**Background**

A consumer brand that sells online wants a round robot vacuum cleaner for flats with hard floors and short carpets. It is a cheap product, and returns would eat its margin: units damaged in the post, units that get stuck, and units given up because a worn part or a tired battery could not be changed. It will sell 50,000 a year.

**Goals**

- Clean for 90 minutes at a rated 25 W from a 14.4 V battery.
- Build 0.01 bar of suction.
- Travel at 0.2 m/s or more, climb a 10 degree ramp without tipping, and cross flat door strips 5 mm high.
- Sweep at least 15 mm beyond its own side, along skirting boards.
- Hold 0.25 litres of dust, and be emptied from above without tools. Whatever the owner lifts the dust out by must bear 20 N.
- Notice an obstacle ahead or at the side at less than 10 N. Stop at stairs, and stop when picked up.
- Let the owner clean or change worn parts and the battery with no more than a screwdriver.

**Constraints**

- Body at most 370 mm across and 95 mm high, so that it passes between chair legs and under furniture. Soft sweeping parts may reach further.
- Mass at most 4 kg.
- It uses the brand's dock: 19 V, 0.6 A, two contacts on the underside, 84 mm apart, 111 mm ahead of the body's centre and 11.6 mm above the floor. It also obeys the brand's infrared remote control and magnetic boundary strip.
- It takes the brand's clip-on water tank: two pegs for 13 mm sockets, 166 mm apart, 50 mm behind the centre, up to 6 mm long.
- It survives a drop of 0.8 m in its carton.
- Household safety to IEC 60335-2-2; the battery must be certified for shipping to UN 38.3.

# The design

**What the brief loads**

I design for 3.5 kg, or 34 N. The 10 degree ramp asks for 3.5 × 9.81 × sin 10° = 6 N of push, plus rolling drag. For the carton drop I assume 50 g, which turns a battery of 220 g into a load of 108 N. The 90 minutes at 25 W need 37.5 Wh.

**Stacking the body**

The bin goes in the middle and lifts out under a lid. A drawer at the tail would be easier to reach, but it would have to pass through the moving bumper described below. The roller lies ahead of the bin, the wheels beside it and the battery behind it.

The fan can't stand behind the battery: about 38 mm of tub remain there, and its scroll is 71 mm across. So it sits on top, and this stack sets the height. The hatch starts at 10 mm, the pack ends at 31.4, the fan's duct runs from 35 to 49, its case to 63 and its motor to 78. With deck and panel the body is 84 mm high.

**Keeping the nose down**

There is one caster, at the nose, so the centre of mass must lie ahead of the axle. Moving the battery forward would do it for nothing, but the pack is 133 mm long and the side brush drives leave only about 80 mm between them. I add four stamped steel plates instead, 265 g in all, 105 mm ahead of the axle. Of the lead over the axle they give 0.265 × 105 / 3.5 = 8 mm. I estimate that the centre of mass then lies 13 mm ahead and 46 mm high, which tips at about 16 degrees. The plates have a notch, with which the lower two bear on the caster's boss; it shares the 130 N of a drop on the nose with the screws.

**A bumper that is the whole outer wall**

A front half-bumper would be lighter and softer. It would also need a moving joint down each flank and a second outer moulding behind it. I let the whole ring float: it slides back 4 mm and swings about a peg at the tail. Two springs of 0.4 mm wire draw it against a lug at each flank. Each pulls 0.177 N/mm × 12 mm = 2.1 N, because one spring alone must bring the ring back after a hit from the side. Two cams each work one switch after 1.7 mm: left, right, or both for the nose. The price is a firmer bumper, and a knock on the tail isn't felt.

**Wheels and suspension**

Each 70 mm tyre hangs on a gear arm that swings about a pin 52 mm ahead of the axle and drops 25 mm. A tension spring pushes the tyre down with about 10 N. Each wheel carries about 15 N, so on a flat floor the arm rests on its upper stop and the body's height is fixed. At full drop the spring gives only about 1.4 N at the tyre.

The motor gives 2.5 mN m at 6,500 rpm. Four spur stages of 88:1, at 90% each, make 0.14 N m, or 4 N at each tyre and 8 N in all against the 6 N of the ramp. The speed is 0.27 m/s. At the peak of 0.4 N m the last mesh carries 0.4 / 0.0132 = 30 N, about 33 MPa at the root of a 0.8 module tooth 3.8 mm wide. Nylon and acetal gears alternate. The axle runs in a sintered bush and in the arm's cover. The lapped cover is the only seal against dust.

**Brushes and roller**

Two side brushes reach 86 mm from their axes. Their motors drive through 36:1 to 161 rpm and 0.06 N m, which is 0.7 N at the tips. The roller turns at 1,244 rpm through 7.6:1 with 0.044 N m, or 2.3 N at the bristles. What carpet and hair really demand has to be tested; motor current shows a jam. Wheels and brushes share two cluster gears, and the roller uses one of them, which saves moulds. Both brush drives use the same gear case and lid.

**Air and dust**

Air runs from the roller through a rubber flap into the bin, through a mesh and a HEPA filter to the fan, and out of two grids in the rear flanks. The bin's end faces lean 8 degrees, so its foam seals part as it lifts instead of being scrubbed. A rib in the well keeps the lid open if the bin is put in the wrong way round.

The impeller is 56 mm across at 15,000 rpm: its tip runs at 44 m/s, and half of ρu² is 1.16 kPa. The motor's 0.005 N m is 7.9 W at the shaft, so full suction and a large flow won't come together.

**Sensing and wiring**

Five infrared pairs and four receivers sit behind a dark window, and a Hall sensor finds the boundary strip. Three cliff sensors look down at the nose and the front flanks. The front one is 44 mm ahead of the caster's contact, or 0.16 s at full speed. Nothing looks rearward, so the robot may only back over floor that it has just crossed.

A dropped wheel trips a switch that opens the motor supply by wire. All leads plug into one main board ahead of the bin. Plugs differ in ways or series where a swap would do harm. The looms to battery and fan run beside the bin's well, and the wheel leads have slack at the arms. The two brush leads share a plug, so the right one is soldered to its motor the other way round.

**Materials and processes**

At 50,000 a year nearly all structure is injection moulded. Chassis, top frame and hatch surround the battery and are flame-rated PC-ABS. The white outside is PC-ABS, and the bin is clear PC. Gear housings are glass-filled nylon, for stiff shaft centres. Fan housings are glass-filled PBT. The moulds ask for draft, rounded inside corners, and faces that lean 4 degrees where the halves shut on each other over some height. Foam, felt and sheet rubber are die-cut, the pivot pins and the caster's stem headed, and the wheel axles turned. Motors, switches, filters, latch and the pack are bought.

**Assembly and service**

Gear arms, brush drives, roller unit and fan are built aside. The chassis takes the sensors' lenses and the caster from below, and brush drives, weights, roller unit, wheels, fan and boards from above. The top frame closes it with six screws from below. The bin and then the lid go in next, and the glued rear panel traps the lid's hinges, so a broken hinge costs a panel. Then come the bottom ring, its springs and the outer shell, with ten screws, and last, from below, roller, guard, side brushes, battery and hatch.

The owner opens two catches for the roller, one screw for each brush and two for the battery. A repairer takes off the shell, then the top frame.

**Check against the brief**

- Run time: met. Cells of 2.5 Ah would give 14.4 V × 2.5 Ah = 36 Wh, which is only 86 minutes at 25 W. So the pack has 18650 cells of 3.0 Ah: 14.4 V × 3.0 Ah = 43.2 Wh, or 104 minutes. At 0.6 A it charges for at least 5 hours, and it needs a UN 38.3 certificate of its own.
- Suction of 0.01 bar: to be tested.
- Speed: met, 6,500 / 88 / 60 × π × 0.07 = 0.27 m/s against 0.2.
- 10 degree ramp: the drive gives 8 N against 6 N; tipping and carpet drag are to be tested. At the ramp's foot the belly's rear edge, 10 mm up and 122 mm behind the axle, touches the floor at about 5 degrees. Its drag, and the grip left to the wheels, have to be worked out.
- 5 mm strips: to be tested. The guard wires hang 3.1 mm above the floor and must slide over. A square-edged strip up to about 30 mm wide meets their steep front bends after the caster has left it, so these must first become ramps that begin above 5 mm.
- Sweeping past the side: met, 100 + 86 − 164.7 = about 21 mm against 15.
- Dust: met as gross volume. 140 × 44 × 45 mm is 0.28 litres ahead of the filters, about 0.26 after recesses and ribs; the pockets beside the filters add 0.04. The inlet begins only 17 mm above the bin's floor, so how full it gets in use is to be tested.
- Emptying from above without tools: met. A press opens the lid, the bail lifts the bin, and its cover unsnaps by hand.
- 20 N on the bin's handle: to be tested. The bail sees only 20 × 86 / 4 / 22.8 = 19 MPa, but the cover's two snaps, 0.9 mm deep, carry the same load.
- Obstacle below 10 N: to be tested. The springs ask for 4.8 N at the nose, and as much square on the flank at the wheels, when the switches trip, and friction may bring it to 6.5 N.
- Stairs and lifting: to be tested.
- Owner's service: met for filters, roller, side brushes and battery; missed for tyres and caster, which need a repairer. The screw of each wheel's hub faces the inner wall of its slot, and the clip of the caster's stem sits on top of its boss, inside the body. Before the chassis mould is cut, both must be made to come out from below with no more than a screwdriver. That takes a hub fastening within reach from below, and a hold for the stem that a screwdriver frees and a drop doesn't; both have still to be worked out, and the model has neither.
- Size: met, 329 mm over the rubber strip and 84 mm high, against 370 and 95.
- Mass: not shown. 3.5 kg is my design figure against the 4 kg allowed; the pieces have still to be added up.
- Dock contacts and tank sockets: met in place and size. The contacts lie 84 mm apart, 111 ahead and 11.6 up; the 13 mm sockets lie 166 apart and 50 behind, and are 6.7 deep for pegs of 6. Remote control and boundary strip: to be tested.
- Carton drop and IEC 60335-2-2: to be tested. The carton's cushion, which must keep the drop to 50 g, isn't in the model yet. UN 38.3 rests on the bought pack's certificate, which the supplier has still to provide.
- Cost: not costed.

design.py (build123d, millimetres) builds the pieces and their assembly, and ends with product, the parts list, where each made piece names the folder of its shop programs. Its other words: bodies: what moves as one, the first standing still; joins: how the copies of a body hold; joints: a tree, each at 0 in the pose drawn; stops: copies that meet at the end of a range; couples: gears, screws, belts and cables; followers: pushed along until they touch; rolls: how it runs on the floor; springs: their two ends; cables: drawn only; order: each copy with the way it comes from, and how far; show: about six seconds of the product at work; along: threaded on before the wire is fixed; bends: pressed aside as the other moves; limbs: a latch, tab or flap that bends as part of its piece; yearly: how many are made in a year; spec: the ratings, loads, sizes and flows of such a product; drives: what moves each axis. Part 1 of 5:

FILE: design.py
"""Round robot vacuum cleaner. The nose points to -y, the robot's left is +x, and bearings round the body count from the nose toward the left."""
import math
from itertools import pairwise

from build123d import *


SIDES = (1, -1)  # left, right
DRAFT, LEAD_IN = 0.6, 0.3
SHUT_OFF = 4  # lean of the faces at which the halves of a mould close on each other, degrees
WALL = 2.5
CORNER_R, THIN_CORNER_R, RIB_ROOT_R = 1.3, 0.8, 0.6  # inside corners of mouldings: half of a thick or a thin wall, and a quarter at ribs
GATE_RELIEF = 0.8  # room for the vestige of a gate
PILOT_S, CLEAR_S, BOSS_S = 1.7, 2.5, 4.6  # for thread-forming screws of 2.2
PILOT_L, CLEAR_L, BOSS_L = 2.3, 3.2, 6.0  # for thread-forming screws of 2.9

# Bumper: the whole outer ring floats on the body
BODY_R, HEIGHT = 163, 84
LEAN = 2  # of the outer wall, degrees
SHELL_WALL, REAR_WALL, VENT_WALL = 4, 2.8, 1.8  # in front, the window takes half of the wall
RING_Z, RING_R, RING_FLOOR = 17, 150, 19
SEAM_Z, STRIP_TOP, WINDOW_TOP, SHOULDER_Z = 24, 31, 64, 79
COVE_Z = 75.3  # inside, the wall begins to run into the rim
RIM_R, RIM_LAP, RIM_PLAY = 144, 2.5, 0.1  # it glides on the top frame
RIM_STEPS, RIM_Z, RIM_RISE = (157.5, 153, 148.5), 80.8, 0.9
WINDOW_T, WINDOW_END, WINDOW_CORNER = 2, -9, 9
STRIP_PROUD = 1.7
HAIRLINE_Y, HAIRLINE_W, HAIRLINE_T = -7.5, 0.4, 0.15  # runs up the flank behind the window
RING_SCREW_R, RING_SCREW_Z = 156.5, 20
RING_SCREW_BEARINGS = (13, 38, 97.5, 131, 164)
VENT_FIRST, VENT_STEP = 139.7, 3.4
VENT_WIDTHS = (5.5, 5.5, 5, 4.5, 4, 3.5, 3)  # across x
VENT_Z, VENT_PITCH, VENT_H, VENT_ROWS = 41.8, 5.8, 2.8, 5
EYE_BEARINGS, EYE_TOP = (-45, -24, 0, 24, 45), 62.8  # infrared pairs behind the window
RECEIVER_BEARINGS = (-45, -5.6, 5.6, 45)  # for dock and remote; they hang under the infrared board
EYE_OPENINGS = ((-7, 7, 53.8), (12, 30, 46), (57, 73, 53.8), (104, 140, 46))  # from x, to x, sill
# The ring slides back and swings about its rear peg. Two springs draw it against the lugs at the flanks; a hit from one side lifts it off the other side's lug
BUMPER_TRAVEL = 4
GUIDE_R, GUIDE_W, GUIDE_TOP = 152.4, 5, 25  # where the pegs stand, and the slot of the rear one
LUG_HALF, LUG_X, LUG_TOP, GUIDE_END, STOP_W, STOP_L = 7, 156, 22.7, 158, 3.6, 4
BUMPER_SWING = round(math.degrees(BUMPER_TRAVEL / 2 / (GUIDE_R + STOP_W / 2)), 2)  # at half its travel
HOOK_Y, HOOK_Z, HOOK_T, HOOK_H = (-17, 9), 27.1, 2.4, 3.2  # eyes of the springs on chassis and ring
CAM_ANGLE, CAM_SPAN, CAM_T, CAM_BUTTRESS, CAM_TOP = 30, (-6, 4.5), 2, 5.5, 30  # a cam presses its switch for hits from its own side, and slides past it for the others

# Top
DISC_R, PANEL_Z, DECK_Z = 138, 81, 78
FLANGE_R, FLANGE_Z = 149, 73.5
APRON_R, APRON_Z, APRON_NOSE_Z = 145.5, 29, 64  # laps over the chassis wall
LID_TIP, LID_FRONT, LID_REAR = 98, -34.7, 67.5  # middle of the black line round the lid
LID_FRONT_X, LID_REAR_X, LID_CORNER = 81, 74.3, 12
LID_GAP, SEAM_W, RIB_Z = 1.5, 2.4, 83.8
TRAY_Z, TRAY_T = 78.5, 3  # floor under the lid
HINGE, NECK_PLACES, NECK_W, NECK_T, NECK_EYE_R = (75.5, 78), (52, 0, -52), 20, 3.6, 2.2  # goosenecks under the rear panel
NECK_LEAN, NECK_FOOT_T, NECK_TONGUE, TRUNNION_D, TRUNNION_L = 1, 2, (54, 63), 4, 4
SPOT_Y, SPOT_W, SPOT_H = 16, 30, 20
BUTTON_Y, BUTTON_W, BUTTON_H, BUTTON_CORNER = -86, 31, 20, 8.5
BUTTON_FLANGE_Z, BUTTON_PLAY, BUTTON_TRAVEL = 79.6, 0.2, 0.6  # it rests on its switch
PANEL_PEGS, PANEL_PEG_D = ((110, 30), (55, 105)), 3
PANEL_MIDDLE, PEG_PLAY, PEG_TRAVEL = 67, 0.25, 1.6  # the pegs stand in slots that point at the middle of their panel, so its shrinkage may scatter
LATCH_Y, LATCH_D, LATCH_SEAT, LATCH_GRIP = -28, 7, 77, 8  # push latch
LATCH_PRESS, LATCH_LIFT = 1.8, 5

# Chassis
BELLY_Z, FLOOR_T, FENCE_T = 10, 3, 3
FLAT_R, CHASSIS_R, EDGE_Z = 128, 145, 16
RAMP_Y = -68
SPLIT_Z = 19.7  # widest line of the chassis; the bottom ring runs under it
SILL_Z, VENT_SILL_Z, NOSE_Z, FENCE_Z = 25, 38, 56.3, 72  # heights of its wall
BULKHEAD_X, BULKHEAD_Y, BULKHEAD_T, BULKHEAD_Z = 82.5, (-79.5, 60), 3, 63
RIB_T, COLLAR_T, WEB_ROOT_R = 2.4, 2.6, 1
DEEP_SCREWS = ((131.5, 42.5), (-131.5, 42.5), (74.5, 110.5), (-74.5, 110.5), (111, -76), (-91, -76))
DEEP_TOP = 55
TANK_SOCKET, TANK_SOCKET_D = (83, 50), 13
HATCH_X, HATCH_Y, HATCH_T = 69.5, (59, 102), 2
HATCH_SCREW, HATCH_TAB_X = (40.5, 105.5), 45
HATCH_GATE = (HATCH_X, 84)  # its recess is eased there
BAY_X, BAY_Y, BAY_TOP = 67, (61, 100), 34.5
BATTERY_L, BATTERY_W, BATTERY_H = 133, 37.6, 19.4  # four 18650 cells
BATTERY_LEAD, BATTERY_PAD, BATTERY_PAD_T, BATTERY_PAD_SEAT = (57, 80.5), (60, 16), 2, 0.7
PACK_BOARD, PACK_BOARD_T = (12, 22), 1.6  # carries the pack's socket above the cells, in an opening of the bay's roof
PAD_AT, PAD_W, PAD_L, PAD_T = (42, -111), 20, 16, 0.4
PLINTH_Z, PLINTH_TOP = 12, 14.5
PAD_CORNER, PAD_TAB_W, PAD_TAB_L, PAD_RELIEF = 1, 4, 3, (1, 1.5)
CLIFF_BEARINGS, CLIFF_R, CLIFF_W, CLIFF_D, LENS_T = (0, 67, -67), 147.2, 22, 9, 1.2
CLIFF_NOTCH_W, CLIFF_NOTCH_R = 25, 155.8  # in the bottom ring
SEPTUM_T, CHAMBER_W, CHAMBER_D = 2.4, 9, 6.6

# Caster
CASTER_Y, CASTER_SOCKET_D, CASTER_ROOF = -110, 46, 33
CASTER_TRAIL, CASTER_R, CASTER_W, CASTER_BORE = 7, 11, 22, 2.15
CUP_R, CUP_Z, CUP_TOP = 22.3, 6, 25
STEM_D, STEM_BOSS_D, STEM_BOSS_TOP = 4, 11, 53
STEM_BUSH_D, STEM_BUSH_L, STEM_BUSH_PROUD = 7, 4, 0.3  # an oiled bush at each end of the boss
STEM_BUSH_FIT = 0.04  # light, as oil cracks strained PC-ABS; the stem's collar and clip keep the bushes on their shoulders
WEIGHT_X, WEIGHT_Y, WEIGHT_Z, WEIGHT_T, WEIGHTS = 44, (-117, -82.5), 47, 3, 4  # they keep the caster down on a slope of 15 degrees
WEIGHT_SCREWS, WEIGHT_RIB_Y = ((19, -105), (-19, -105)), (-115, -93)

# Wheels; places in the plane of the arm are (y, z)
TYRE_R, TYRE_W, TYRE_X, TYRE_BLOCKS = 35, 16, 110, 26
TREAD_ZIGZAG, TREAD_GROOVE, TREAD_DEPTH = 2, 0.8, 0.6
HUB_R = 25
AXLE = (6, TYRE_R)
PIVOT = (-46, 36)
ARM_X, ARM_W, ARM_WALL = 119, 17, 1.8
ARM_R, ARM_NOSE_R, ARM_MOTOR_R = 16.5, 6, 13.2
ARM_STOP_Z = 54.5
PIVOT_PLAY, TOWER_PLAY = 0.12, 0.05  # of the pin in the arm and in its tower
DIMPLE_AT, DIMPLE_D = (10.8, -36), 4  # in the arm's cover: distance and angle from the axle
SLOT_X, SLOT_Y, SLOT_ARM_Y = (99.7, 121.5, 137.2), (-37, 43.5), 25.5
HOUSING_SCREWS = ((112, -58), (91, 5), (110, 52))
TOWER_X = (102, 118.6)  # carries the pivot pin
SPRING_X, SPRING_EYE, SPRING_ANCHOR, HOOK_HOLE = 133, (-22, 69.5), (31, 56.2), 1.5

# Gears, as (module, pinion, wheel) of each mesh, counted from the output
GEAR_W, LAYER, GEAR_SHIFT, BACKLASH = 2.2, 2.8, 0.35, 0.1
PIN_D, PIN_SEAT, GEAR_BORE = 2, 2.04, 2.08  # a pin is pressed into its case, and steadied and trapped by its seat in the cover
SEAT_TRAVEL = 0.3  # of the outer two pins of a wheel's arm, whose seats are slots that point at the middle one
PIN_FIT, FILLED_FIT = 0.04, 0.02  # of a pin in plain plastic, and in glass-filled nylon, which stretches less
GEAR_FLOAT, MOTOR_PILOT = 0.1, 6.45  # play of a cluster at each end; seat of a motor's boss
MOTOR_MESH, FIRST_MESH = (0.5, 10, 30), (0.5, 12, 36)
WHEEL_MESHES, WHEEL_TRAIN_ANGLES = ((0.8, 11, 33), (0.6, 11, 36), FIRST_MESH, MOTOR_MESH), (168, 162, 150, 125)
BRUSH_MESHES = ((0.6, 11, 44), FIRST_MESH, MOTOR_MESH)
ROLLER_MESHES, ROLLER_TRAIN_ANGLE = ((0.6, 28, 28), (0.6, 11, 28), FIRST_MESH), 136
PINION_L = 3.5

# Side brushes
BRUSH_AT, BRUSH_R, BRUSH_ANGLE = (100, -96), 86, -61  # the left one, its tufts flattened by the floor
BRUSH_HUB_R, BRUSH_ARM_R, BRUSH_ROOT_Z, BRUSH_TIP_Z = 11, 27, 13, 9.5
DISH_R, DISH_ROOF = 35, 18
SIDE_CASE_Z, SIDE_LID_Z, SIDE_MOTOR_Z, SIDE_CASE_R = 20.6, 32.4, 34.4, 16
SIDE_CASE_ANGLE, SIDE_EARS = 195, ((19, 15.5), (19, -15.5), (58.5, 0))
SQUARE = 5  # drives the brushes and the roller

# Roller and guard
ROLLER, CORE_R, CORE_X, ROLLER_TURN = (-44, 18), 10, 77, 45
ROLLER_R, BLADE_R = 19.5, 19  # bristles and blades press 1.5 and 1 into the floor
CHEVRON, GROOVE_W, GROOVE_R, LIP_T, LIP_R = 3.5, 1.6, 7.6, 1.3, 12.5
GUARD_X, GUARD_Y, GUARD_Z, GUARD_TOP = 86, (-66, -2.5), 9, 11.5
GUARD_GATE = (0, GUARD_Y[1])  # its recess is eased there
MOUTH_X, MOUTH_HALF, MOUTH_Z = 77.5, 16, 5
WIRE_X, WIRE_D, WIRE_Y = 30, 1.2, (-63.3, -24.9)
SQUEEGEE_Y, SQUEEGEE_T, SQUEEGEE_SEAT, SQUEEGEE_DRAG = -22, 1.5, 4, 0.5  # its edge is bent over by the floor
CATCH_X, CATCH_ROOT_X, CATCH_Y, CATCH_BARB, CATCH_PUSH = 43, 23, -8.8, 1.2, 1.7
CATCH_T, CATCH_PROUD = 2.1, 0.8  # it lets go at 7 N
CATCH_ROOT, CATCH_FOOT, CATCH_TOP, GUARD_TAB_X, GUARD_TAB_L, LEDGE_Z = 5, 10.7, 17.3, 52, 2.6, 11.4
ROOF_Z, ROLLER_FEET_Z = 14, 16  # the chassis over the guard
TUNNEL_X, TUNNEL_R, TUNNEL_WALL, DUCT_X, DUCT_TOP = 81, 22.8, 2.5, 38, 57
ROLLER_SCREWS = ((25, -71.5), (-25, -71.5), (75, -17.5), (-75, -17.5))
ROLLER_CASE_X, ROLLER_CASE_W, ROLLER_EAR_PLACES = 87.5, 8, ((16.8, -15.5), (22, 15.5))
SLEEVE_X, SLEEVE_W = (-85.4, -80.6), 13

# Dust bin and air path
BIN_Z, BIN_TOP, BIN_X, BIN_Y = 22.5, 70.7, 72.5, (-11.5, 51.5)
BIN_LEAN, BIN_SIDE_LEAN, BIN_CORNER, BIN_WALL = 8, 1.5, 14, 2.8
BIN_GAP, WELL_WALL, WELL_Z = 1.5, 3, 19
BIN_GATE = (0, 10)
BIN_CATCH_Y, BIN_CATCH_Z, BIN_TAB_W, BIN_TAB_T, BIN_TAB_END = 20, 59, 16, 1.5, 50
FINGER_W, FINGER_DEPTH, FINGER_TOP = 18, 8, 56  # a recess lets a fingertip in behind each tab
KEY_AT, KEY_T, KEY_L, KEY_H = (54, 4), 2, 10, 8  # turned round, the bin stands on this rib and the lid stays open
BIN_TAB_X = BIN_X + 1.4
PORT_W, PORT_H, INLET_Z, OUTLET_Z, GASKET_T, GASKET_W = 64, 10, 47, 42, 2, 2.5
FILTER_X, FILTER_Y, MESH_T = 44, (36, 45), 2
HANDLE_AT, HANDLE_X, HANDLE_T = (20, 76.7), 45, 3.8
FAN_Y, IMPELLER_R, EYE_R, VANES, FAN_MOTOR_D = 102, 28, 12, 9, 35
FAN_FLOOR_Z, FAN_COVER_Z, FAN_MOTOR_Z = 49, 61, 63
VOLUTE_R, VOLUTE_SHIFT, VOLUTE_WALL = 35.5, 5, 2.2  # twin volute, with an outlet toward each grid
FAN_OUTLET_X, FAN_OUTLET_W, FAN_OUTLET_Z, FAN_RAMP_X = 52, 28, 41, 37.5  # 1120 mm2 in all: 6 l/s pass the foam at 5.4 m/s
FAN_MOUNTS = ((43, 73), (-46, 113), (-30, 131))
FAN_SCREW_PLACES = ((28.3, -19.2), (-46, -31.8))  # from the fan's axis, and opposite

# Boards
BOARD_X, BOARD_Y, BOARD_Z, BOARD_T = 70, (-112, -45), 62.5, 1.6
BOARD_POSTS, BOARD_REAR_POSTS = ((33, -98), (-33, -98)), ((54, -50), (-54, -50))
SMALL_BOARD_T = 1.2
IR_BOARD_R, IR_BOARD_ARC, IR_POST = (130, 144), 49, (134, 18)
SENSOR_W, SENSOR_D, SENSOR_PEG, SENSOR_EYE_X, CASTER_SENSOR_Y = 28, 9, 12, 4, -97.5
HALL_Y, HALL_Z, HALL_SCREW_X = -77, 19.7, 10
BUTTON_BOARD_Z, BUTTON_SCREW_X = 75, 23
HALL_WIRES_X, SENSOR_WIRES_X, BUTTON_WIRES_X, IR_WIRES_R = 5, 8.8, 9, 132  # where the leads enter the small boards
PACK_VOLTS, LOGIC_VOLTS = 14.4, 3.3
INFRARED_WAYS = ("EYE1", "EYE2", "REMOTE1", "REMOTE2", "GND", "+3V3", "EYE3", "EYE4", "EYE5", "FLASH", "REMOTE3", "REMOTE4")
SOCKET_INSET, PLUG_END = 5.2, 6.6
SIDE_ROW, FRONT_ROW, REAR_ROW = BOARD_X - SOCKET_INSET, BOARD_Y[0] + SOCKET_INSET, BOARD_Y[1] - SOCKET_INSET
ZH_PITCH, ZH_MOUTH, ZH_H, ZH_PLUG_END, ZH_SETBACK = 1.5, 4, 3.7, 5.6, 0.9
SMALL_LEADS = ("left brush", "right brush", "hall")  # they have JST ZH plugs, which don't fit the PH sockets of roller and button
SOCKETS = {  # ways, place, and the angle at which the mouth looks out; only leads that bear being swapped have the same plug
    "left brush": (2, (SIDE_ROW, -98), 0), "right brush": (2, (-SIDE_ROW, -98), 180), "roller": (2, (SIDE_ROW, -72), 0),
    "left cliff": (3, (SIDE_ROW, -86), 0), "right cliff": (3, (-SIDE_ROW, -86), 180), "nose cliff": (3, (20.5, FRONT_ROW), -90), "caster": (3, (-20.5, FRONT_ROW), -90),
    "left bumper": (3, (32, FRONT_ROW), -90), "right bumper": (3, (-32, FRONT_ROW), -90), "button": (3, (6, REAR_ROW), 90), "hall": (3, (-6, REAR_ROW - ZH_SETBACK), 90),
    "pads": (4, (-44.5, FRONT_ROW), -90), "fan": (5, (-20.5, REAR_ROW), 90), "battery": (6, (20.5, REAR_ROW), 90),
    "left wheel": (7, (39.5, REAR_ROW), 90), "right wheel": (7, (-39.5, REAR_ROW), 90),
    "infrared": (len(INFRARED_WAYS), (0, FRONT_ROW), -90),
}
WAYS, SMALL_WAYS = sorted({ways for ways, _, _ in SOCKETS.values()}), sorted({SOCKETS[name][0] for name in SMALL_LEADS})
SWITCH_PITCH, SWITCH_T, SWITCH_HINGE, LEVER_L, LEVER_T = 6.5, 5.8, (-5.4, 5.3), 24, 0.3
SWITCH_LIFT, SWITCH_TRIP, SWITCH_STROKE = 12.5, 5.5, 12  # degrees of the lever
PEG_D, PEG_PROUD = 1.9, 1.5  # switches and small boards sit on pegs
BUMP_SWITCH, BUMP_SWITCH_ANGLE, BUMP_PRESET = (32.5, -133.3), 36, 2  # it trips after 1.7 of the ring's 4
DROP_SWITCH = (-19.5, 33)  # the wheel motor comes down on its lever, and trips it at 21 of the wheel's 25 of drop


def tan(degrees):
    return math.tan(math.radians(degrees))


def step(start, length, angle):
    return start[0] + length * math.cos(math.radians(angle)), start[1] + length * math.sin(math.radians(angle))


def bearing(radius, angle):
    return step((0, 0), radius, angle - 90)


def mirrored(*points):
    return [(side * x, y) for x, y in points for side in SIDES]


def train(output, meshes, angles, phase=0):
    """Place and turn of every shaft of a gear train, from the output to the motor, with the teeth in mesh."""
    shafts = [(output, phase)]
    for (module, pinion, wheel), angle in zip(meshes, angles):
        at, turn = shafts[-1]
        shafts.append((step(at, module * (pinion + wheel) / 2, angle), angle + 180 - 180 / pinion + (angle - turn) * wheel / pinion))
    return shafts


def reduction(meshes):
    return math.prod(wheel / pinion for _, pinion, wheel in meshes)


WHEEL_TRAIN = train(AXLE, WHEEL_MESHES, WHEEL_TRAIN_ANGLES)
WHEEL_MOTOR = WHEEL_TRAIN[-1][0]
ROLLER_TRAIN = train(ROLLER, ROLLER_MESHES, [ROLLER_TRAIN_ANGLE] * 3, ROLLER_TURN)
ROLLER_EARS = [step(step(ROLLER, along, ROLLER_TRAIN_ANGLE), across, ROLLER_TRAIN_ANGLE + 90) for along, across in ROLLER_EAR_PLACES]
SIDE_SHAFTS = [at for at, _ in train((0, 0), BRUSH_MESHES, [0] * 3)]
ARM_SCREWS = [step(AXLE, 18.2, 228), step(AXLE, 18.2, 42), (-53.5, 45)]
RING_SCREWS = mirrored(*[bearing(RING_SCREW_R, angle) for angle in RING_SCREW_BEARINGS])
IR_POSTS = mirrored(bearing(*IR_POST))
FAN_SCREWS = [(way * x, FAN_Y + way * y) for x, y in FAN_SCREW_PLACES for way in SIDES]
FLOOR_Z = BELLY_Z + FLOOR_T


def side_case_angle(side):
    return SIDE_CASE_ANGLE if side > 0 else 180 - SIDE_CASE_ANGLE


def on_side_case(side, point):
    """Where a point of a side brush's gear case lies in the robot."""
    angle = side_case_angle(side)
    return step(step((side * BRUSH_AT[0], BRUSH_AT[1]), point[0], angle), point[1], angle + 90)


def shell_r(z):
    return BODY_R - (z - SEAM_Z) * tan(LEAN)


def bin_face(z, end, out=0):
    """The y of the bin's front (end 0) or rear (end 1) wall at a height, or of a face so far outside it."""
    return BIN_Y[end] + (2 * end - 1) * (out + (z - BIN_Z) * tan(BIN_LEAN))


# ---------------------------------------------------------------- sketches and features

def rect(x0, x1, y0, y1, corner=0):
    with BuildSketch() as sketch:
        with Locations(((x0 + x1) / 2, (y0 + y1) / 2)):
            Rectangle(abs(x1 - x0), abs(y1 - y0))
        if corner:
            fillet(sketch.vertices(), corner)
    return sketch.sketch


def centred(at, width, depth, corner=0):
    return rect(at[0] - width / 2, at[0] + width / 2, at[1] - depth / 2, at[1] + depth / 2, corner)


def discs(points, diameter):
    with BuildSketch() as sketch:
        with Locations(*points):
            Circle(diameter / 2)
    return sketch.sketch


def disc(diameter, at=(0, 0)):
    return discs([at], diameter)


def polygon(*points):
    clockwise = sum((b[0] - a[0]) * (b[1] + a[1]) for a, b in zip(points, points[1:] + points[:1])) > 0
    with BuildSketch() as sketch:
        Polygon(*(points[::-1] if clockwise else points), align=None)
    return sketch.sketch


def hull(*circles):
    """The outline round circles (centre, radius), which are listed anticlockwise."""
    ways = [math.degrees(math.atan2(b[1] - a[1], b[0] - a[0]) - math.acos((ra - rb) / math.dist(a, b))) for (a, ra), (b, rb) in zip(circles, circles[1:] + circles[:1])]
    with BuildSketch() as sketch:
        with BuildLine():
            for k, (at, radius) in enumerate(circles):
                CenterArc(at, radius, ways[k - 1], (ways[k] - ways[k - 1]) % 360)
                Line(step(at, radius, ways[k]), step(*circles[(k + 1) % len(circles)], ways[k]))
        make_face()
    return sketch.sketch


def sector(r0, r1, a0, a1):
    with BuildSketch() as sketch:
        with BuildLine():
            for radius in (r0, r1):
                CenterArc((0, 0), radius, a0 - 90, a1 - a0)
            for angle in (a0, a1):
                Line(bearing(r0, angle), bearing(r1, angle))
        make_face()
    return sketch.sketch


def eased(outline, radius):
    """The outline of a room, with the corners rounded that point out of it."""
    with BuildSketch() as sketch:
        add(outline)
        offset(amount=-radius)
        offset(amount=radius)
    return sketch.sketch


def teeth(module, count, shift):
    """Involute teeth of 20 degrees, the first one on +x. Pinions are shifted out and their wheels in."""
    pitch = module * count / 2
    base, tip, root = pitch * math.cos(math.radians(20)), pitch + module * (1 + shift), pitch - module * (1.25 - shift)
    involute = lambda radius: math.tan(math.acos(base / radius)) - math.acos(base / radius)
    thickness = module * (math.pi / 2 + 2 * shift * tan(20) - BACKLASH)
    half = lambda radius: math.degrees(thickness / (2 * pitch) + involute(pitch) - involute(max(radius, base)))
    flank = [root, max(base, root) * 0.65 + tip * 0.35, tip]
    with BuildSketch() as sketch:
        with BuildLine():
            for k in range(count):
                rise, fall, following = ([step((0, 0), r, 360 * n / count + way * half(r)) for r in flank] for n, way in ((k, -1), (k, 1), (k + 1, -1)))
                ThreePointArc(*rise)
                Line(rise[-1], fall[-1])
                ThreePointArc(*fall)
                Line(fall[0], following[0])
        make_face()
    return sketch.sketch


def prisms(outlines, z0, z1, draft=DRAFT, plane=Plane.XY):
    """Solids on outlines that lie at z0 of the plane and narrow by the draft on their way to z1."""
    solids = []
    for face in (face for outline in (outlines if isinstance(outlines, list) else [outlines]) for face in outline.faces()):
        solid = Solid.extrude(Pos(0, 0, z0) * face, (0, 0, z1 - z0))
        if draft:
            walls = [wall for wall in solid.faces() if abs(wall.normal_at().Z) < 1e-6]
            solid = solid.draft(walls, Plane((0, 0, z0), z_dir=(0, 0, z1 - z0)), draft)
        solids.append(plane * solid)
    return solids


def pad(outlines, z0, z1, draft=DRAFT, plane=Plane.XY):
    add(prisms(outlines, z0, z1, draft, plane))


def pocket(outlines, z0, z1, draft=DRAFT, plane=Plane.XY):
    add(prisms(outlines, z0, z1, draft, plane), mode=Mode.SUBTRACT)


def round_pocket(outlines, z0, z1, radius, draft=DRAFT):
    """A pocket whose floor z1 runs into its wall with a radius."""
    add([room.fillet(radius, at_height(room.edges(), z1)) for room in prisms(outlines, z0, z1, draft)], mode=Mode.SUBTRACT)


def turned(*profile, at=(0, 0)):
    """The solid that a profile of (radius, z) gives about an upright axis."""
    return Pos(*at) * Solid.revolve((Plane.XZ * polygon(*profile)).face(), 360, Axis.Z)


def bores(points, diameter, z0, z1, draft=DRAFT, plane=Plane.XY):
    """Cored holes of that diameter at their mouth z0, where they have a lead-in."""
    radius, way = diameter / 2, math.copysign(1, z1 - z0)
    profile = (0, z0), (radius + LEAD_IN, z0), (radius, z0 + way * LEAD_IN), (radius - (abs(z1 - z0) - LEAD_IN) * tan(draft), z1), (0, z1)
    add([plane * turned(*profile, at=at) for at in points], mode=Mode.SUBTRACT)


def slots(points, aim, width, travel, z0, z1, draft=DRAFT):
    """Cored slots that point at aim and are longer than wide by the travel, with a lead-in at their mouth z0."""
    for out, end, lean in ((0, z1, draft), (LEAD_IN, z0 + math.copysign(LEAD_IN, z1 - z0), 45)):
        with BuildSketch() as mouths:
            for x, y in points:
                with Locations((x, y)):
                    SlotCenterToCenter(travel, width + 2 * out, math.degrees(math.atan2(aim[1] - y, aim[0] - x)))
        pocket(mouths.sketch, z0, end, lean)


def pegs(points, diameter, z0, z1, plane=Plane.XY):
    """Pins without draft, with a lead-in at their tip z1."""
    radius, way = diameter / 2, math.copysign(1, z1 - z0)
    add([plane * turned((0, z0), (radius, z0), (radius, z1 - way * LEAD_IN), (radius - LEAD_IN, z1), (0, z1), at=at) for at in points])


def screw_bosses(points, foot, top, boss, pilot, depth):
    """Drafted bosses of that diameter at their free end, with pilot holes."""
    pad(discs(points, boss), top, foot, -DRAFT)
    bores(points, pilot + 0.1, top, top - math.copysign(depth, top - foot))


def inside_corners(part):
    """The edges at which two faces meet in a sharp inside corner."""
    sides = {}
    for face in part.faces():
        for edge in face.edges():
            sides.setdefault(edge, []).append((face.normal_at(edge @ 0.5), edge % 0.5))
    return ShapeList(edge for edge, ((normal, along), *other) in sides.items() if other and normal.cross(other[0][0]).dot(along) < -0.5)


def at_height(edges, z):
    return edges.filter_by(lambda edge: abs(edge.center().Z - z) < 0.01)


def flat_piece(outline, thickness):
    with BuildPart() as piece:
        pad(outline, 0, thickness, 0)
    return piece.part


# ---------------------------------------------------------------- bumper ring

def shell_skin(inner, outer):
    """The layer of the outer wall between two distances from its face."""
    return turned(*[(shell_r(z) + out, z) for z, out in ((RING_Z, inner), (RING_Z, outer), (HEIGHT, outer), (HEIGHT, inner))])


def window_zone(z0, z1, inset=0):
    """The window as it is seen from the side, drawn right across the robot."""
    with BuildSketch() as side_view:
        add(rect(-BODY_R - 30, WINDOW_END - inset, z0, z1))
        if z1 > STRIP_TOP:
            fillet(side_view.vertices().group_by(Axis.Y)[-1].sort_by(Axis.X)[-1], WINDOW_CORNER)
    return prisms(side_view.sketch, -BODY_R - 30, BODY_R + 30, 0, Plane.YZ)[0]


def vent_pins(side):
    """The 35 holes of one grid, all along y; every other row stands half a step further back."""
    pins = []
    for row in range(VENT_ROWS):
        for k, width in enumerate(VENT_WIDTHS):
            x, y = bearing(BODY_R, side * (VENT_FIRST + (k + row % 2 / 2) * VENT_STEP))
            pins += prisms(centred((x, VENT_Z + row * VENT_PITCH), width, VENT_H, 0.6), 9 - y, -y - 6, 0, Plane.XZ)
    return pins


def eye_pins():
    """Openings for the infrared pairs and receivers in the wall behind the window."""
    spans = {(*sorted((side * x0, side * x1)), sill) for x0, x1, sill in EYE_OPENINGS for side in SIDES}
    return [prisms(rect(x0, x1, sill, EYE_TOP, 2), math.sqrt(RING_R ** 2 - max(-x0, x1) ** 2), BODY_R + 5, 0, Plane.XZ)[0] for x0, x1, sill in sorted(spans)]


def make_bumper_shell():
    rim = [(shell_r(SHOULDER_Z) - 1.3, RIM_Z)]
    for k, radius in enumerate(RIM_STEPS):
        z = RIM_Z + k * RIM_RISE
        rim += [(radius + 0.9, z), (radius + 0.3, z - 0.4), (radius, z + RIM_RISE - 0.2), (radius - 0.4, z + RIM_RISE)]
    with BuildPart() as shell:
        add(turned((BODY_R, SEAM_Z), (shell_r(SHOULDER_Z), SHOULDER_Z), *rim, (RIM_R + 0.4, rim[-1][1]), (RIM_R, rim[-1][1] - 0.4), (RIM_R - 0.05, PANEL_Z),
                   (RIM_R + RIM_LAP + BUMPER_TRAVEL + 0.9, PANEL_Z), (FLANGE_R + BUMPER_TRAVEL + 1.1, 78.2), (156, 77.2), (shell_r(COVE_Z) - SHELL_WALL, COVE_Z), (BODY_R - SHELL_WALL, SEAM_Z)))
        fillet(at_height(inside_corners(shell.part), PANEL_Z), CORNER_R)
        # the wall is thinner behind the window's ends, and thinner again behind the grids
        rear_room = turned((0, SEAM_Z), (BODY_R - REAR_WALL, SEAM_Z), (shell_r(COVE_Z - 2.5) - REAR_WALL, COVE_Z - 2.5), (shell_r(COVE_Z) - SHELL_WALL, COVE_Z), (0, COVE_Z))
        add(prisms(sector(RING_R, BODY_R + 1, 90, 270), SEAM_Z, PANEL_Z)[0] & rear_room, mode=Mode.SUBTRACT)
        grids = [sector(RING_R, BODY_R, *sorted((side * (VENT_FIRST - 2.5), side * (VENT_FIRST + 22.9)))) for side in SIDES]
        add([zone & shell_skin(-2 * SHELL_WALL, -VENT_WALL) for zone in prisms(grids, SEAM_Z, VENT_Z + VENT_ROWS * VENT_PITCH - 2)], mode=Mode.SUBTRACT)
        # columns for the screws of the bottom ring
        column = disc(4.4, (0, -RING_SCREW_R)) + rect(-2.2, 2.2, -RING_SCREW_R, -BODY_R + REAR_WALL - 0.1)
        pad([Rot(0, 0, side * angle) * column for angle in RING_SCREW_BEARINGS for side in SIDES], SEAM_Z, 78.8, -DRAFT)
        flanks = inside_corners(shell.part).filter_by(lambda corner: corner.length > WINDOW_TOP - SEAM_Z)
        fillet(flanks.filter_by(lambda corner: any(corner.distance_to((*at, SEAM_Z)) < 5 for at in RING_SCREWS)), THIN_CORNER_R)
        bores(RING_SCREWS, PILOT_S + 0.1, SEAM_Z, SEAM_Z + 9)
        add(shell_skin(-WINDOW_T, 5) & window_zone(SEAM_Z - 1, WINDOW_TOP), mode=Mode.SUBTRACT)
        add(shell_skin(-HAIRLINE_T, 5) & prisms(centred((0, HAIRLINE_Y), 3 * BODY_R, HAIRLINE_W), RING_Z, HEIGHT, 0)[0], mode=Mode.SUBTRACT)
        add([*eye_pins(), *vent_pins(1), *vent_pins(-1)], mode=Mode.SUBTRACT)
    return shell.part


def make_window():
    with BuildPart() as window:
        add(shell_skin(-WINDOW_T, 0))
        add(window_zone(STRIP_TOP, WINDOW_TOP - 0.1, 0.1), mode=Mode.INTERSECT)
    return window.part


def make_bumper_strip():
    low, high = SEAM_Z + 0.1, STRIP_TOP - 0.1
    with BuildPart() as strip:
        add(turned((shell_r(low) - WINDOW_T, low), (BODY_R + STRIP_PROUD, low), (BODY_R + STRIP_PROUD - 0.2, high - 0.5), (BODY_R + STRIP_PROUD - 0.7, high), (shell_r(high) - WINDOW_T, high)))
        add(window_zone(SEAM_Z, STRIP_TOP, 0.1), mode=Mode.INTERSECT)
    return strip.part


def cliff_outline(angle, more=0):
    """The block of the chassis that holds a cliff sensor."""
    return Rot(0, 0, angle) * centred((0, -CLIFF_R + 0.6), CLIFF_W + 5 + 2 * more, CLIFF_D + 4.2 + 2 * more, 3 + more)


def bump_switch(side):
    """It lies flat, with its lever toward the middle of the nose."""
    turn = 180 + BUMP_SWITCH_ANGLE if side > 0 else -BUMP_SWITCH_ANGLE
    return Location(Plane((side * BUMP_SWITCH[0], BUMP_SWITCH[1], SILL_Z + (0 if side > 0 else SWITCH_T)), (*step((0, 0), 1, turn), 0), (0, 0, side)))


def on_lever(switch, lift):
    return switch * Location((*SWITCH_HINGE, 0), (0, 0, lift))


def bump_cam(side, inset=0):
    """The cam of the bottom ring on which the tip of a switch's lever lies, with a buttress at its outer end."""
    tip = (on_lever(bump_switch(side), SWITCH_LIFT - BUMP_PRESET) * Pos(LEVER_L, LEVER_T / 4)).position
    face = rect(side * (CAM_SPAN[0] + inset), side * (CAM_SPAN[1] - inset), inset - CAM_T, -inset)
    buttress = rect(side * (CAM_SPAN[1] - CAM_T + inset), side * (CAM_SPAN[1] - inset), inset - CAM_BUTTRESS, -inset)
    return Location((tip.X, tip.Y), side * CAM_ANGLE) * (face + buttress)


def swept(at, radius):
    """The room that a disc of the chassis needs in the ring: pushed back, and swung either way."""
    swing, half = math.radians(BUMPER_SWING), BUMPER_TRAVEL / 2
    right, left = ((at[0] + way * swing * (GUIDE_R - at[1]), at[1] - half + way * swing * at[0]) for way in SIDES)
    return hull((right, radius), (at, radius), (left, radius), ((at[0], at[1] - BUMPER_TRAVEL), radius))


def hook_room(side, reach):
    """What is taken out of the ring's post for a spring: its eye, and a notch under it for the coils."""
    y = HOOK_Y[1]
    return prisms([disc(HOOK_HOLE, (y, HOOK_Z)), rect(LUG_HALF - 1, y + 1.5, SEAM_Z, HOOK_Z - HOOK_H / 2)], side * (GUIDE_R - STOP_W), side * reach, 0, Plane.YZ)


def make_bottom_ring():
    inside = BODY_R - SHELL_WALL
    with BuildPart() as ring:
        add(turned((RING_R, RING_Z), (BODY_R - 3, RING_Z), (BODY_R - 1.7, RING_Z + 0.5), (BODY_R - 0.9, RING_Z + 1.8), (BODY_R - 0.02, SEAM_Z - 1.5), (BODY_R, SEAM_Z), (inside + 0.4, SEAM_Z),
                   (inside, RING_FLOOR), (RING_R - 0.1, RING_FLOOR)))
        fillet(inside_corners(ring.part), THIN_CORNER_R)
        pad(discs(RING_SCREWS, 7.8), RING_FLOOR - 1, SEAM_Z)
        pocket(centred((0, SHELL_WALL - BODY_R), 10, 2 * SHELL_WALL - 3, 1), SEAM_Z, SEAM_Z - GATE_RELIEF)  # under the shell's gate
        pocket(discs(RING_SCREWS, 4.8), RING_Z, RING_SCREW_Z)
        bores(RING_SCREWS, CLEAR_S + 0.1, RING_SCREW_Z, SEAM_Z)
        # at each flank a post behind the lug takes the spring, and a peg ahead of it ends the travel; the ring swings about the rear peg
        for side in SIDES:
            pad(centred((side * GUIDE_R, -LUG_HALF - BUMPER_TRAVEL - STOP_L / 2), STOP_W, STOP_L), RING_FLOOR, LUG_TOP)
            pad(centred((side * GUIDE_R, LUG_HALF + 3), STOP_W, 6), RING_FLOOR, SEAM_Z)
            pad(centred((side * GUIDE_R, LUG_HALF + 3), HOOK_T, 5.8), SEAM_Z, HOOK_Z + HOOK_H / 2)
            add(hook_room(side, BODY_R), mode=Mode.SUBTRACT)
            pad(bump_cam(side), RING_FLOOR, CAM_TOP)
            pad(bump_cam(side, (CAM_TOP - RING_FLOOR) * tan(DRAFT)), CAM_TOP, CAM_TOP + 1, 30)
        pad(disc(GUIDE_W - 0.5, (0, GUIDE_R)), RING_FLOOR, GUIDE_TOP - 1)
        # the cliff sensors look through notches; the bosses of the side brushes have dished ones
        pocket([Rot(0, 0, angle) * rect(-CLIFF_NOTCH_W / 2, CLIFF_NOTCH_W / 2, -CLIFF_NOTCH_R, -FLAT_R, 3) for angle in CLIFF_BEARINGS], RING_FLOOR, RING_Z, 0)
        pocket([swept(at, SIDE_CASE_R + 0.6) for at in mirrored(BRUSH_AT)], RING_FLOOR + 1, RING_Z, 0)
        add([turned((0, RING_Z), (23, RING_Z), (20, RING_Z + 0.7), (0, RING_Z + 0.7), at=(x, y - 1)) for x, y in mirrored(BRUSH_AT)], mode=Mode.SUBTRACT)
    return ring.part


# ---------------------------------------------------------------- top

def lid_outline(out):
    with BuildSketch() as sketch:
        add(polygon((LID_FRONT_X, LID_FRONT), (LID_TIP, 0), (LID_REAR_X, LID_REAR), (-LID_REAR_X, LID_REAR), (-LID_TIP, 0), (-LID_FRONT_X, LID_FRONT)))
        offset(amount=out, kind=Kind.INTERSECTION)
        fillet(sketch.vertices().filter_by(lambda corner: abs(corner.Y) > 10), LID_CORNER + out)
        fillet(sketch.vertices().filter_by(lambda corner: abs(corner.Y) < 10), 5 + out)
    return sketch.sketch


def button_outline(out):
    return centred((0, BUTTON_Y), BUTTON_W + 2 * out, BUTTON_H + 2 * out, BUTTON_CORNER + out)


def bin_body(out, z0, z1):
    """The bin's tapered shape between two heights, so much larger all round, but with a gap of only 0.4 at the sides."""
    x0, x1 = (BIN_X + min(out, 0.4 + max(out - BIN_GAP, 0)) + (z - BIN_Z) * tan(BIN_SIDE_LEAN) for z in (z0, z1))
    front, rear = bin_face(z0, 0, out), bin_face(z0, 1, out)
    spread = (z1 - z0) * tan(BIN_LEAN)
    wedge = Solid.make_wedge(2 * x0, z1 - z0, rear - front, x0 - x1, -spread, x0 + x1, rear - front + spread, Plane((-x0, rear, z0), (1, 0, 0), (0, -1, 0)))
    return wedge.fillet(BIN_CORNER + out, [edge for edge in wedge.edges() if z0 + 0.01 < edge.center().Z < z1 - 0.01])


def port_pin(end, y0, y1):
    """The air passage through the walls at the bin's front (0) or rear (1), between two values of y."""
    return prisms(centred((0, (INLET_Z, OUTLET_Z)[end]), PORT_W, PORT_H, 2), -y0, -y1, 0, Plane.XZ)[0]


def panel_pegs(way):
    return mirrored(*[(x, way * y) for x, y in PANEL_PEGS])


def neck_outlines(out):
    """The goosenecks of the lid, seen from above."""
    return [rect(x - NECK_W / 2 - out, x + NECK_W / 2 + out, LID_REAR - LID_GAP - NECK_T - out, HINGE[0] + NECK_EYE_R + out) for x in NECK_PLACES]


def cradles(out):
    """The trunnions of the goosenecks, seen from above."""
    return [centred((x, HINGE[0]), NECK_W + 2 * (TRUNNION_L + out), TRUNNION_D + 2 * out) for x in NECK_PLACES]


def tab_room(out):
    """Room in the well for the tabs of the bin's cover."""
    return centred((0, BIN_CATCH_Y), 2 * (BIN_TAB_X + BIN_TAB_T + 0.5 + out), BIN_TAB_W + 2 + 2 * out)

def make_top_frame():
    skirt = DISC_R - 0.4
    with BuildPart() as frame:
        add(turned((0, DECK_Z), (APRON_R, DECK_Z), (APRON_R + 0.55, APRON_Z), (FLANGE_R - 0.5, APRON_Z), (FLANGE_R, FLANGE_Z), (FLANGE_R - 0.06, PANEL_Z - 2.5), (RIM_R + RIM_LAP, PANEL_Z - RIM_PLAY), (DISC_R, PANEL_Z - RIM_PLAY),
                   (DISC_R - 0.2, PANEL_Z), (0, PANEL_Z)))
        pad(disc(2 * skirt), DECK_Z, FLANGE_Z)
        fillet(inside_corners(frame.part), CORNER_R)
        # the skirt is cored out between the ribs of the deck
        ribs = [rect(-skirt, skirt, y - RIB_T / 2, y + RIB_T / 2) for y in (-100, -118, 88, 124)]
        ribs += [rect(x - RIB_T / 2, x + RIB_T / 2, y0, y1) for x, _ in mirrored((36, 0), (62, 0)) for y0, y1 in ((-skirt, -66), (88, skirt))]
        inside = disc(2 * skirt - 7.6)
        pocket(inside, FLANGE_Z, FLANGE_Z + 0.5, 0)
        round_pocket(eased(inside - (Sketch() + ribs - centred((0, FAN_Y), FAN_MOTOR_D + 12, FAN_MOTOR_D + 2)), CORNER_R), FLANGE_Z + 0.5, DECK_Z, THIN_CORNER_R)
        # the apron clears the infrared board, the vents and the wheel arms
        pocket([sector(APRON_R - 2, BODY_R, *gap) for gap in ((-61, 61), (137, 223))], APRON_NOSE_Z, APRON_Z, -1)
        pocket([sector(APRON_R - 2, BODY_R, *gap) for gap in ((60, 77), (-77, -60))], FLANGE_Z - 1, APRON_Z, -1)
        # the black lines between the panels and round the lid
        pad([rect(-skirt + 0.2, skirt - 0.2, -SEAM_W / 2, SEAM_W / 2), lid_outline(LID_GAP + 0.1)], PANEL_Z, RIB_Z, 0)
        pocket(disc(FAN_MOTOR_D + 3, (0, FAN_Y)), DECK_Z, DECK_Z + 1, 0)
        pad(button_outline(3.7), DECK_Z, DECK_Z - 1, 0)
        # tray under the lid, and the well of the bin
        pad(lid_outline(3.4), DECK_Z, TRAY_Z - TRAY_T, 0)
        add(bin_body(BIN_GAP + WELL_WALL, WELL_Z, DECK_Z - 1))
        fillet(at_height(inside_corners(frame.part), TRAY_Z - TRAY_T), CORNER_R)
        fillet(at_height(frame.edges(), WELL_Z), CORNER_R + WELL_WALL)
        pad(tab_room(2), BIN_TAB_END - 4, DECK_Z - 1, -DRAFT)
        pad(cradles(2.7), DECK_Z, HINGE[1] - 5, 0)
        pad(disc(LATCH_D + 4, (0, LATCH_Y)) + centred((0, LATCH_Y + 3), LATCH_D + 4, 6), DECK_Z - 1, LATCH_SEAT - LATCH_GRIP)
        pocket(lid_outline(0.4), RIB_Z, TRAY_Z)
        add(bin_body(BIN_GAP, BIN_Z, PANEL_Z), mode=Mode.SUBTRACT)
        fillet(at_height(inside_corners(frame.part), BIN_Z), CORNER_R)
        add([port_pin(0, -30, -10), port_pin(1, 50, 65)], mode=Mode.SUBTRACT)
        pocket(tab_room(0), BIN_TAB_END - 2, PANEL_Z, -DRAFT)
        pad(centred(KEY_AT, KEY_T, KEY_L), BIN_Z, BIN_Z + KEY_H, 1.5)
        pocket(disc(8, BIN_GATE), BIN_Z, BIN_Z - GATE_RELIEF, 45)
        for end in (RIB_Z, HINGE[1] - 16):
            pocket(neck_outlines(0.5), TRAY_Z - TRAY_T, end, -DRAFT)
        pocket(cradles(0.12), HINGE[1] - TRUNNION_D / 2 - 0.1, PANEL_Z, -DRAFT)
        pocket(disc(LATCH_D + 2.2, (0, LATCH_Y)), TRAY_Z, LATCH_SEAT, 0)
        bores([(0, LATCH_Y)], LATCH_D + 0.1, LATCH_SEAT, LATCH_SEAT - LATCH_GRIP, 0)
        # seat of the button, and bosses for its board and for the chassis
        seat = BUTTON_FLANGE_Z - BUTTON_TRAVEL
        pocket(button_outline(1.7) + centred((0, BUTTON_Y), 4, BUTTON_H + 2 * (1.7 + GATE_RELIEF), 0.5), PANEL_Z, seat, 0)
        pocket(centred((0, BUTTON_Y), 24, 12, 2), seat, DECK_Z - 1, 0)
        screw_bosses(mirrored((BUTTON_SCREW_X, BUTTON_Y)), DECK_Z, BUTTON_BOARD_Z, BOSS_S, PILOT_S, PANEL_Z - BUTTON_BOARD_Z)
        screw_bosses(DEEP_SCREWS, DECK_Z, DEEP_TOP, BOSS_L, PILOT_L, 20)
        for way in SIDES:
            slots(panel_pegs(way), (0, way * PANEL_MIDDLE), PANEL_PEG_D + PEG_PLAY, PEG_TRAVEL, PANEL_Z, DECK_Z)
    return frame.part


def panel(way):
    """The gloss panel ahead of (-1) or behind (1) the lid."""
    with BuildPart() as plate:
        add(turned((0, PANEL_Z), (DISC_R, PANEL_Z), (DISC_R - 0.05, HEIGHT - 0.5), (DISC_R - 0.6, HEIGHT), (0, HEIGHT)))
        pocket([rect(-BODY_R, BODY_R, way * (SEAM_W / 2 + 0.1), -way * BODY_R), lid_outline(LID_GAP + 0.2)], PANEL_Z, HEIGHT, 0)
        pegs(panel_pegs(way), PANEL_PEG_D, PANEL_Z, PANEL_Z - 3)
        if way < 0:
            pocket(button_outline(0.25), PANEL_Z, HEIGHT, 0)
            pocket(button_outline(0.25), HEIGHT - 1.2, HEIGHT, -45)
        else:  # fingers that hold the trunnions in their cradles
            pad(Sketch() + cradles(-0.1) - neck_outlines(0.7), PANEL_Z, HINGE[1] + TRUNNION_D / 2 + 0.1, 0)
    return plate.part


def make_front_panel():
    return panel(-1)


def make_rear_panel():
    return panel(1)


def make_lid():
    with BuildPart() as lid:
        pad(lid_outline(-LID_GAP), PANEL_Z, HEIGHT, 0)
        chamfer(lid.edges().group_by(Axis.Z)[-1], 0.6)
        # the spot that is pressed to open it, and seats for the tongues of the hinges
        spot = lambda out: centred((0, SPOT_Y), SPOT_W + 2 * out, SPOT_H + 2 * out, SPOT_H / 2 - 0.5 + out)
        pocket(spot(0.3) - spot(-0.3), HEIGHT, HEIGHT - 0.3, 0)
        pocket([centred((x, sum(NECK_TONGUE) / 2), NECK_W + 0.1, NECK_TONGUE[1] - NECK_TONGUE[0] + 0.1) for x in NECK_PLACES], PANEL_Z, PANEL_Z + 0.6, 0)
    return lid.part


def make_lid_hinge():
    """A gooseneck with a foot and two trunnions; x runs rearward and y upward, as in the robot."""
    (y, z), rear = HINGE, LID_REAR - LID_GAP
    reach = y - rear + NECK_T
    neck = (disc(2 * reach, HINGE) - disc(2 * (reach - NECK_T), HINGE)) & rect(y - reach, y, 0, z)
    neck += [rect(y - reach, rear, z, PANEL_Z), disc(2 * NECK_EYE_R, HINGE), Location(HINGE, -NECK_LEAN) * rect(-NECK_EYE_R, NECK_EYE_R, -reach, 0) & disc(2 * reach, HINGE)]
    neck += [rect(NECK_TONGUE[0] - 2, rear, PANEL_Z - NECK_FOOT_T, PANEL_Z), rect(*NECK_TONGUE, PANEL_Z, PANEL_Z + 0.6)]
    neck += polygon((rear - 1, PANEL_Z - 1), (rear, PANEL_Z - 1), (rear + 1, PANEL_Z), (rear + 2.4, RIB_Z - 0.2), (rear + 0.05, RIB_Z - 0.2), (rear + 0.05, PANEL_Z), (rear - 1, PANEL_Z))  # shuts its slot
    with BuildPart() as gooseneck:
        for way in SIDES:
            pad(neck, 0, way * NECK_W / 2)
            pad(disc(TRUNNION_D, HINGE), way * NECK_W / 2, way * (NECK_W / 2 + TRUNNION_L))
    return gooseneck.part


def make_button():
    top = HEIGHT - 0.3
    with BuildPart() as button:
        pad(button_outline(1.5), BUTTON_FLANGE_Z, PANEL_Z - BUTTON_PLAY, 0)
        pad(button_outline(0), PANEL_Z - BUTTON_PLAY, top, 1)
        fillet(button.edges().group_by(Axis.Z)[-1], 0.6)
        pocket(button_outline(-1.6), BUTTON_FLANGE_Z, top - 1.6, 1)
        pad(disc(3, (0, BUTTON_Y)), top - 1.6, BUTTON_BOARD_Z + 4.3, 1)
    return button.part


# ---------------------------------------------------------------- chassis

def under_chassis(lift):
    """All that lies under the belly, its conical edge and the ramp of the nose, raised so much."""
    ramp = [(RAMP_Y, BELLY_Z + lift), (-CHASSIS_R - 5, EDGE_Z + lift + 0.1), (-CHASSIS_R - 5, 0), (RAMP_Y, 0)]
    cone = turned((0, 0), (0, BELLY_Z + lift), (FLAT_R, BELLY_Z + lift), (CHASSIS_R, EDGE_Z + lift), (CHASSIS_R + 0.15, SPLIT_Z + lift), (BODY_R + 9, SPLIT_Z + lift), (BODY_R + 9, 0))
    return cone + prisms(polygon(*ramp), -BODY_R, BODY_R, 0, Plane.YZ)[0]


def dish(at, lift):
    return turned((0, BELLY_Z - 1), (DISH_R + lift / 2, BELLY_Z - 1), (DISH_R + lift / 2, BELLY_Z + lift), (SIDE_CASE_R + 1 + lift / 2, DISH_ROOF + lift), (0, DISH_ROOF + lift), at=at)


def wheel_slot(side, out):
    inner, tyre, arm = SLOT_X
    front, rear = SLOT_Y
    corners = ((inner - out, front - out), (arm + out, front - out), (arm + out, SLOT_ARM_Y + out), (tyre + out, SLOT_ARM_Y + out), (tyre + out, rear + out), (inner - out, rear + out))
    return polygon(*[(side * x, y) for x, y in corners])


def hatch_outline(out):
    return rect(-HATCH_X - out, HATCH_X + out, HATCH_Y[0] - out, HATCH_Y[1] + out, 3 + out) + discs(mirrored(HATCH_SCREW), 11 + 2 * out)


def switch_pegs(at):
    return [(at[0] + way * SWITCH_PITCH / 2, at[1]) for way in SIDES]


def chambers():
    """Of a reflex sensor, about its middle."""
    return Sketch() + [rect(side * SEPTUM_T / 2, side * (SEPTUM_T / 2 + CHAMBER_W), -CHAMBER_D / 2, CHAMBER_D / 2, 1) for side in SIDES]


def cliff_place(angle):
    return Location(bearing(CLIFF_R, angle), angle)


def hook_tongue(side):
    """The chassis' eye for a spring of the bumper, seen from above."""
    return rect(side * GUIDE_R - HOOK_H / 2, side * GUIDE_R + HOOK_H / 2, HOOK_Y[0] - 4, HOOK_Y[0] + 2)


def guard_tab_slots():
    return [centred((side * GUARD_TAB_X, GUARD_Y[0]), 11, 2 * GUARD_TAB_L + 1.6) for side in SIDES]


def webs():
    """Bulkheads round the bin, the battery and the exhaust, and the ribs of the floor."""
    along = lambda x, y0, y1, thick=RIB_T: [rect(side * x - thick / 2, side * x + thick / 2, y0, y1) for side in (SIDES if x else (1,))]
    across = lambda y, x0, x1, thick=RIB_T: [rect(side * x0, side * x1, y - thick / 2, y + thick / 2) for side in (SIDES if x0 > 0 else (1,))]
    front, rear = BULKHEAD_Y
    heights = {
        BULKHEAD_Z: along(BULKHEAD_X, -9, BAY_Y[1] + 3, BULKHEAD_T) + across(rear, BULKHEAD_X, CHASSIS_R, BULKHEAD_T) + across(82, BULKHEAD_X, 103) + along(103, rear, 85),
        BOARD_Z - 4: across(front, 17, 37, BULKHEAD_T) + [rect(-30, -BOARD_X, front - BULKHEAD_T / 2, front + BULKHEAD_T / 2)],
        SIDE_LID_Z - 2: [rect(30, BOARD_X, front - BULKHEAD_T / 2, front + BULKHEAD_T / 2)],
        BAY_TOP - 1: [rib for x in (0, 20, 56) for rib in along(x, BAY_Y[1] + 1, CHASSIS_R)] + across(119, -56, 56) + across(70, BAY_X + 1, BULKHEAD_X) + across(90, BAY_X + 1, BULKHEAD_X),
        BIN_Z - 4: [rib for x in (0, 28, 60) for rib in along(x, GUARD_Y[1] + 2, BAY_Y[0] - 1)] + [rib for y in (10, 25, 40) for rib in across(y, -BULKHEAD_X, BULKHEAD_X)],
    }
    tub = Solid.make_cylinder(CHASSIS_R - 2, HEIGHT)
    return [web & tub for top, outlines in heights.items() for web in prisms(outlines, BELLY_Z + 1, top)]


def battery_bay(top):
    return prisms(rect(-BAY_X - 3.8, BAY_X + 3.8, BAY_Y[0] - 2.3, BAY_Y[1] + 3.8, 4), BELLY_Z, top)


def bay_plinth():
    """The floor over the hatch, with the rounded foot of the battery bay."""
    with BuildPart() as plinth:
        pad(hatch_outline(3.5), ROOF_Z, FLOOR_Z - 0.5, -60)
        add(battery_bay(ROOF_Z + 3))
        fillet(at_height(inside_corners(plinth.part), ROOF_Z), WEB_ROOT_R)
    return plinth.part


def floor_fittings():
    """Wheel collars and tank sockets, with the floor into which their feet are rounded."""
    with BuildPart() as floor:
        add(under_chassis(FLOOR_T) & Solid.make_cylinder(CHASSIS_R - 0.1, HEIGHT))
        pad(discs(mirrored(TANK_SOCKET), TANK_SOCKET_D + 5), BELLY_Z, 19.4)
        pad([wheel_slot(side, COLLAR_T) for side in SIDES], SPLIT_Z, BELLY_Z, -DRAFT)
        fillet(inside_corners(floor.part).filter_by_position(Axis.X, -SLOT_X[1] - 1, SLOT_X[1] + 1), CORNER_R)
    return floor.part
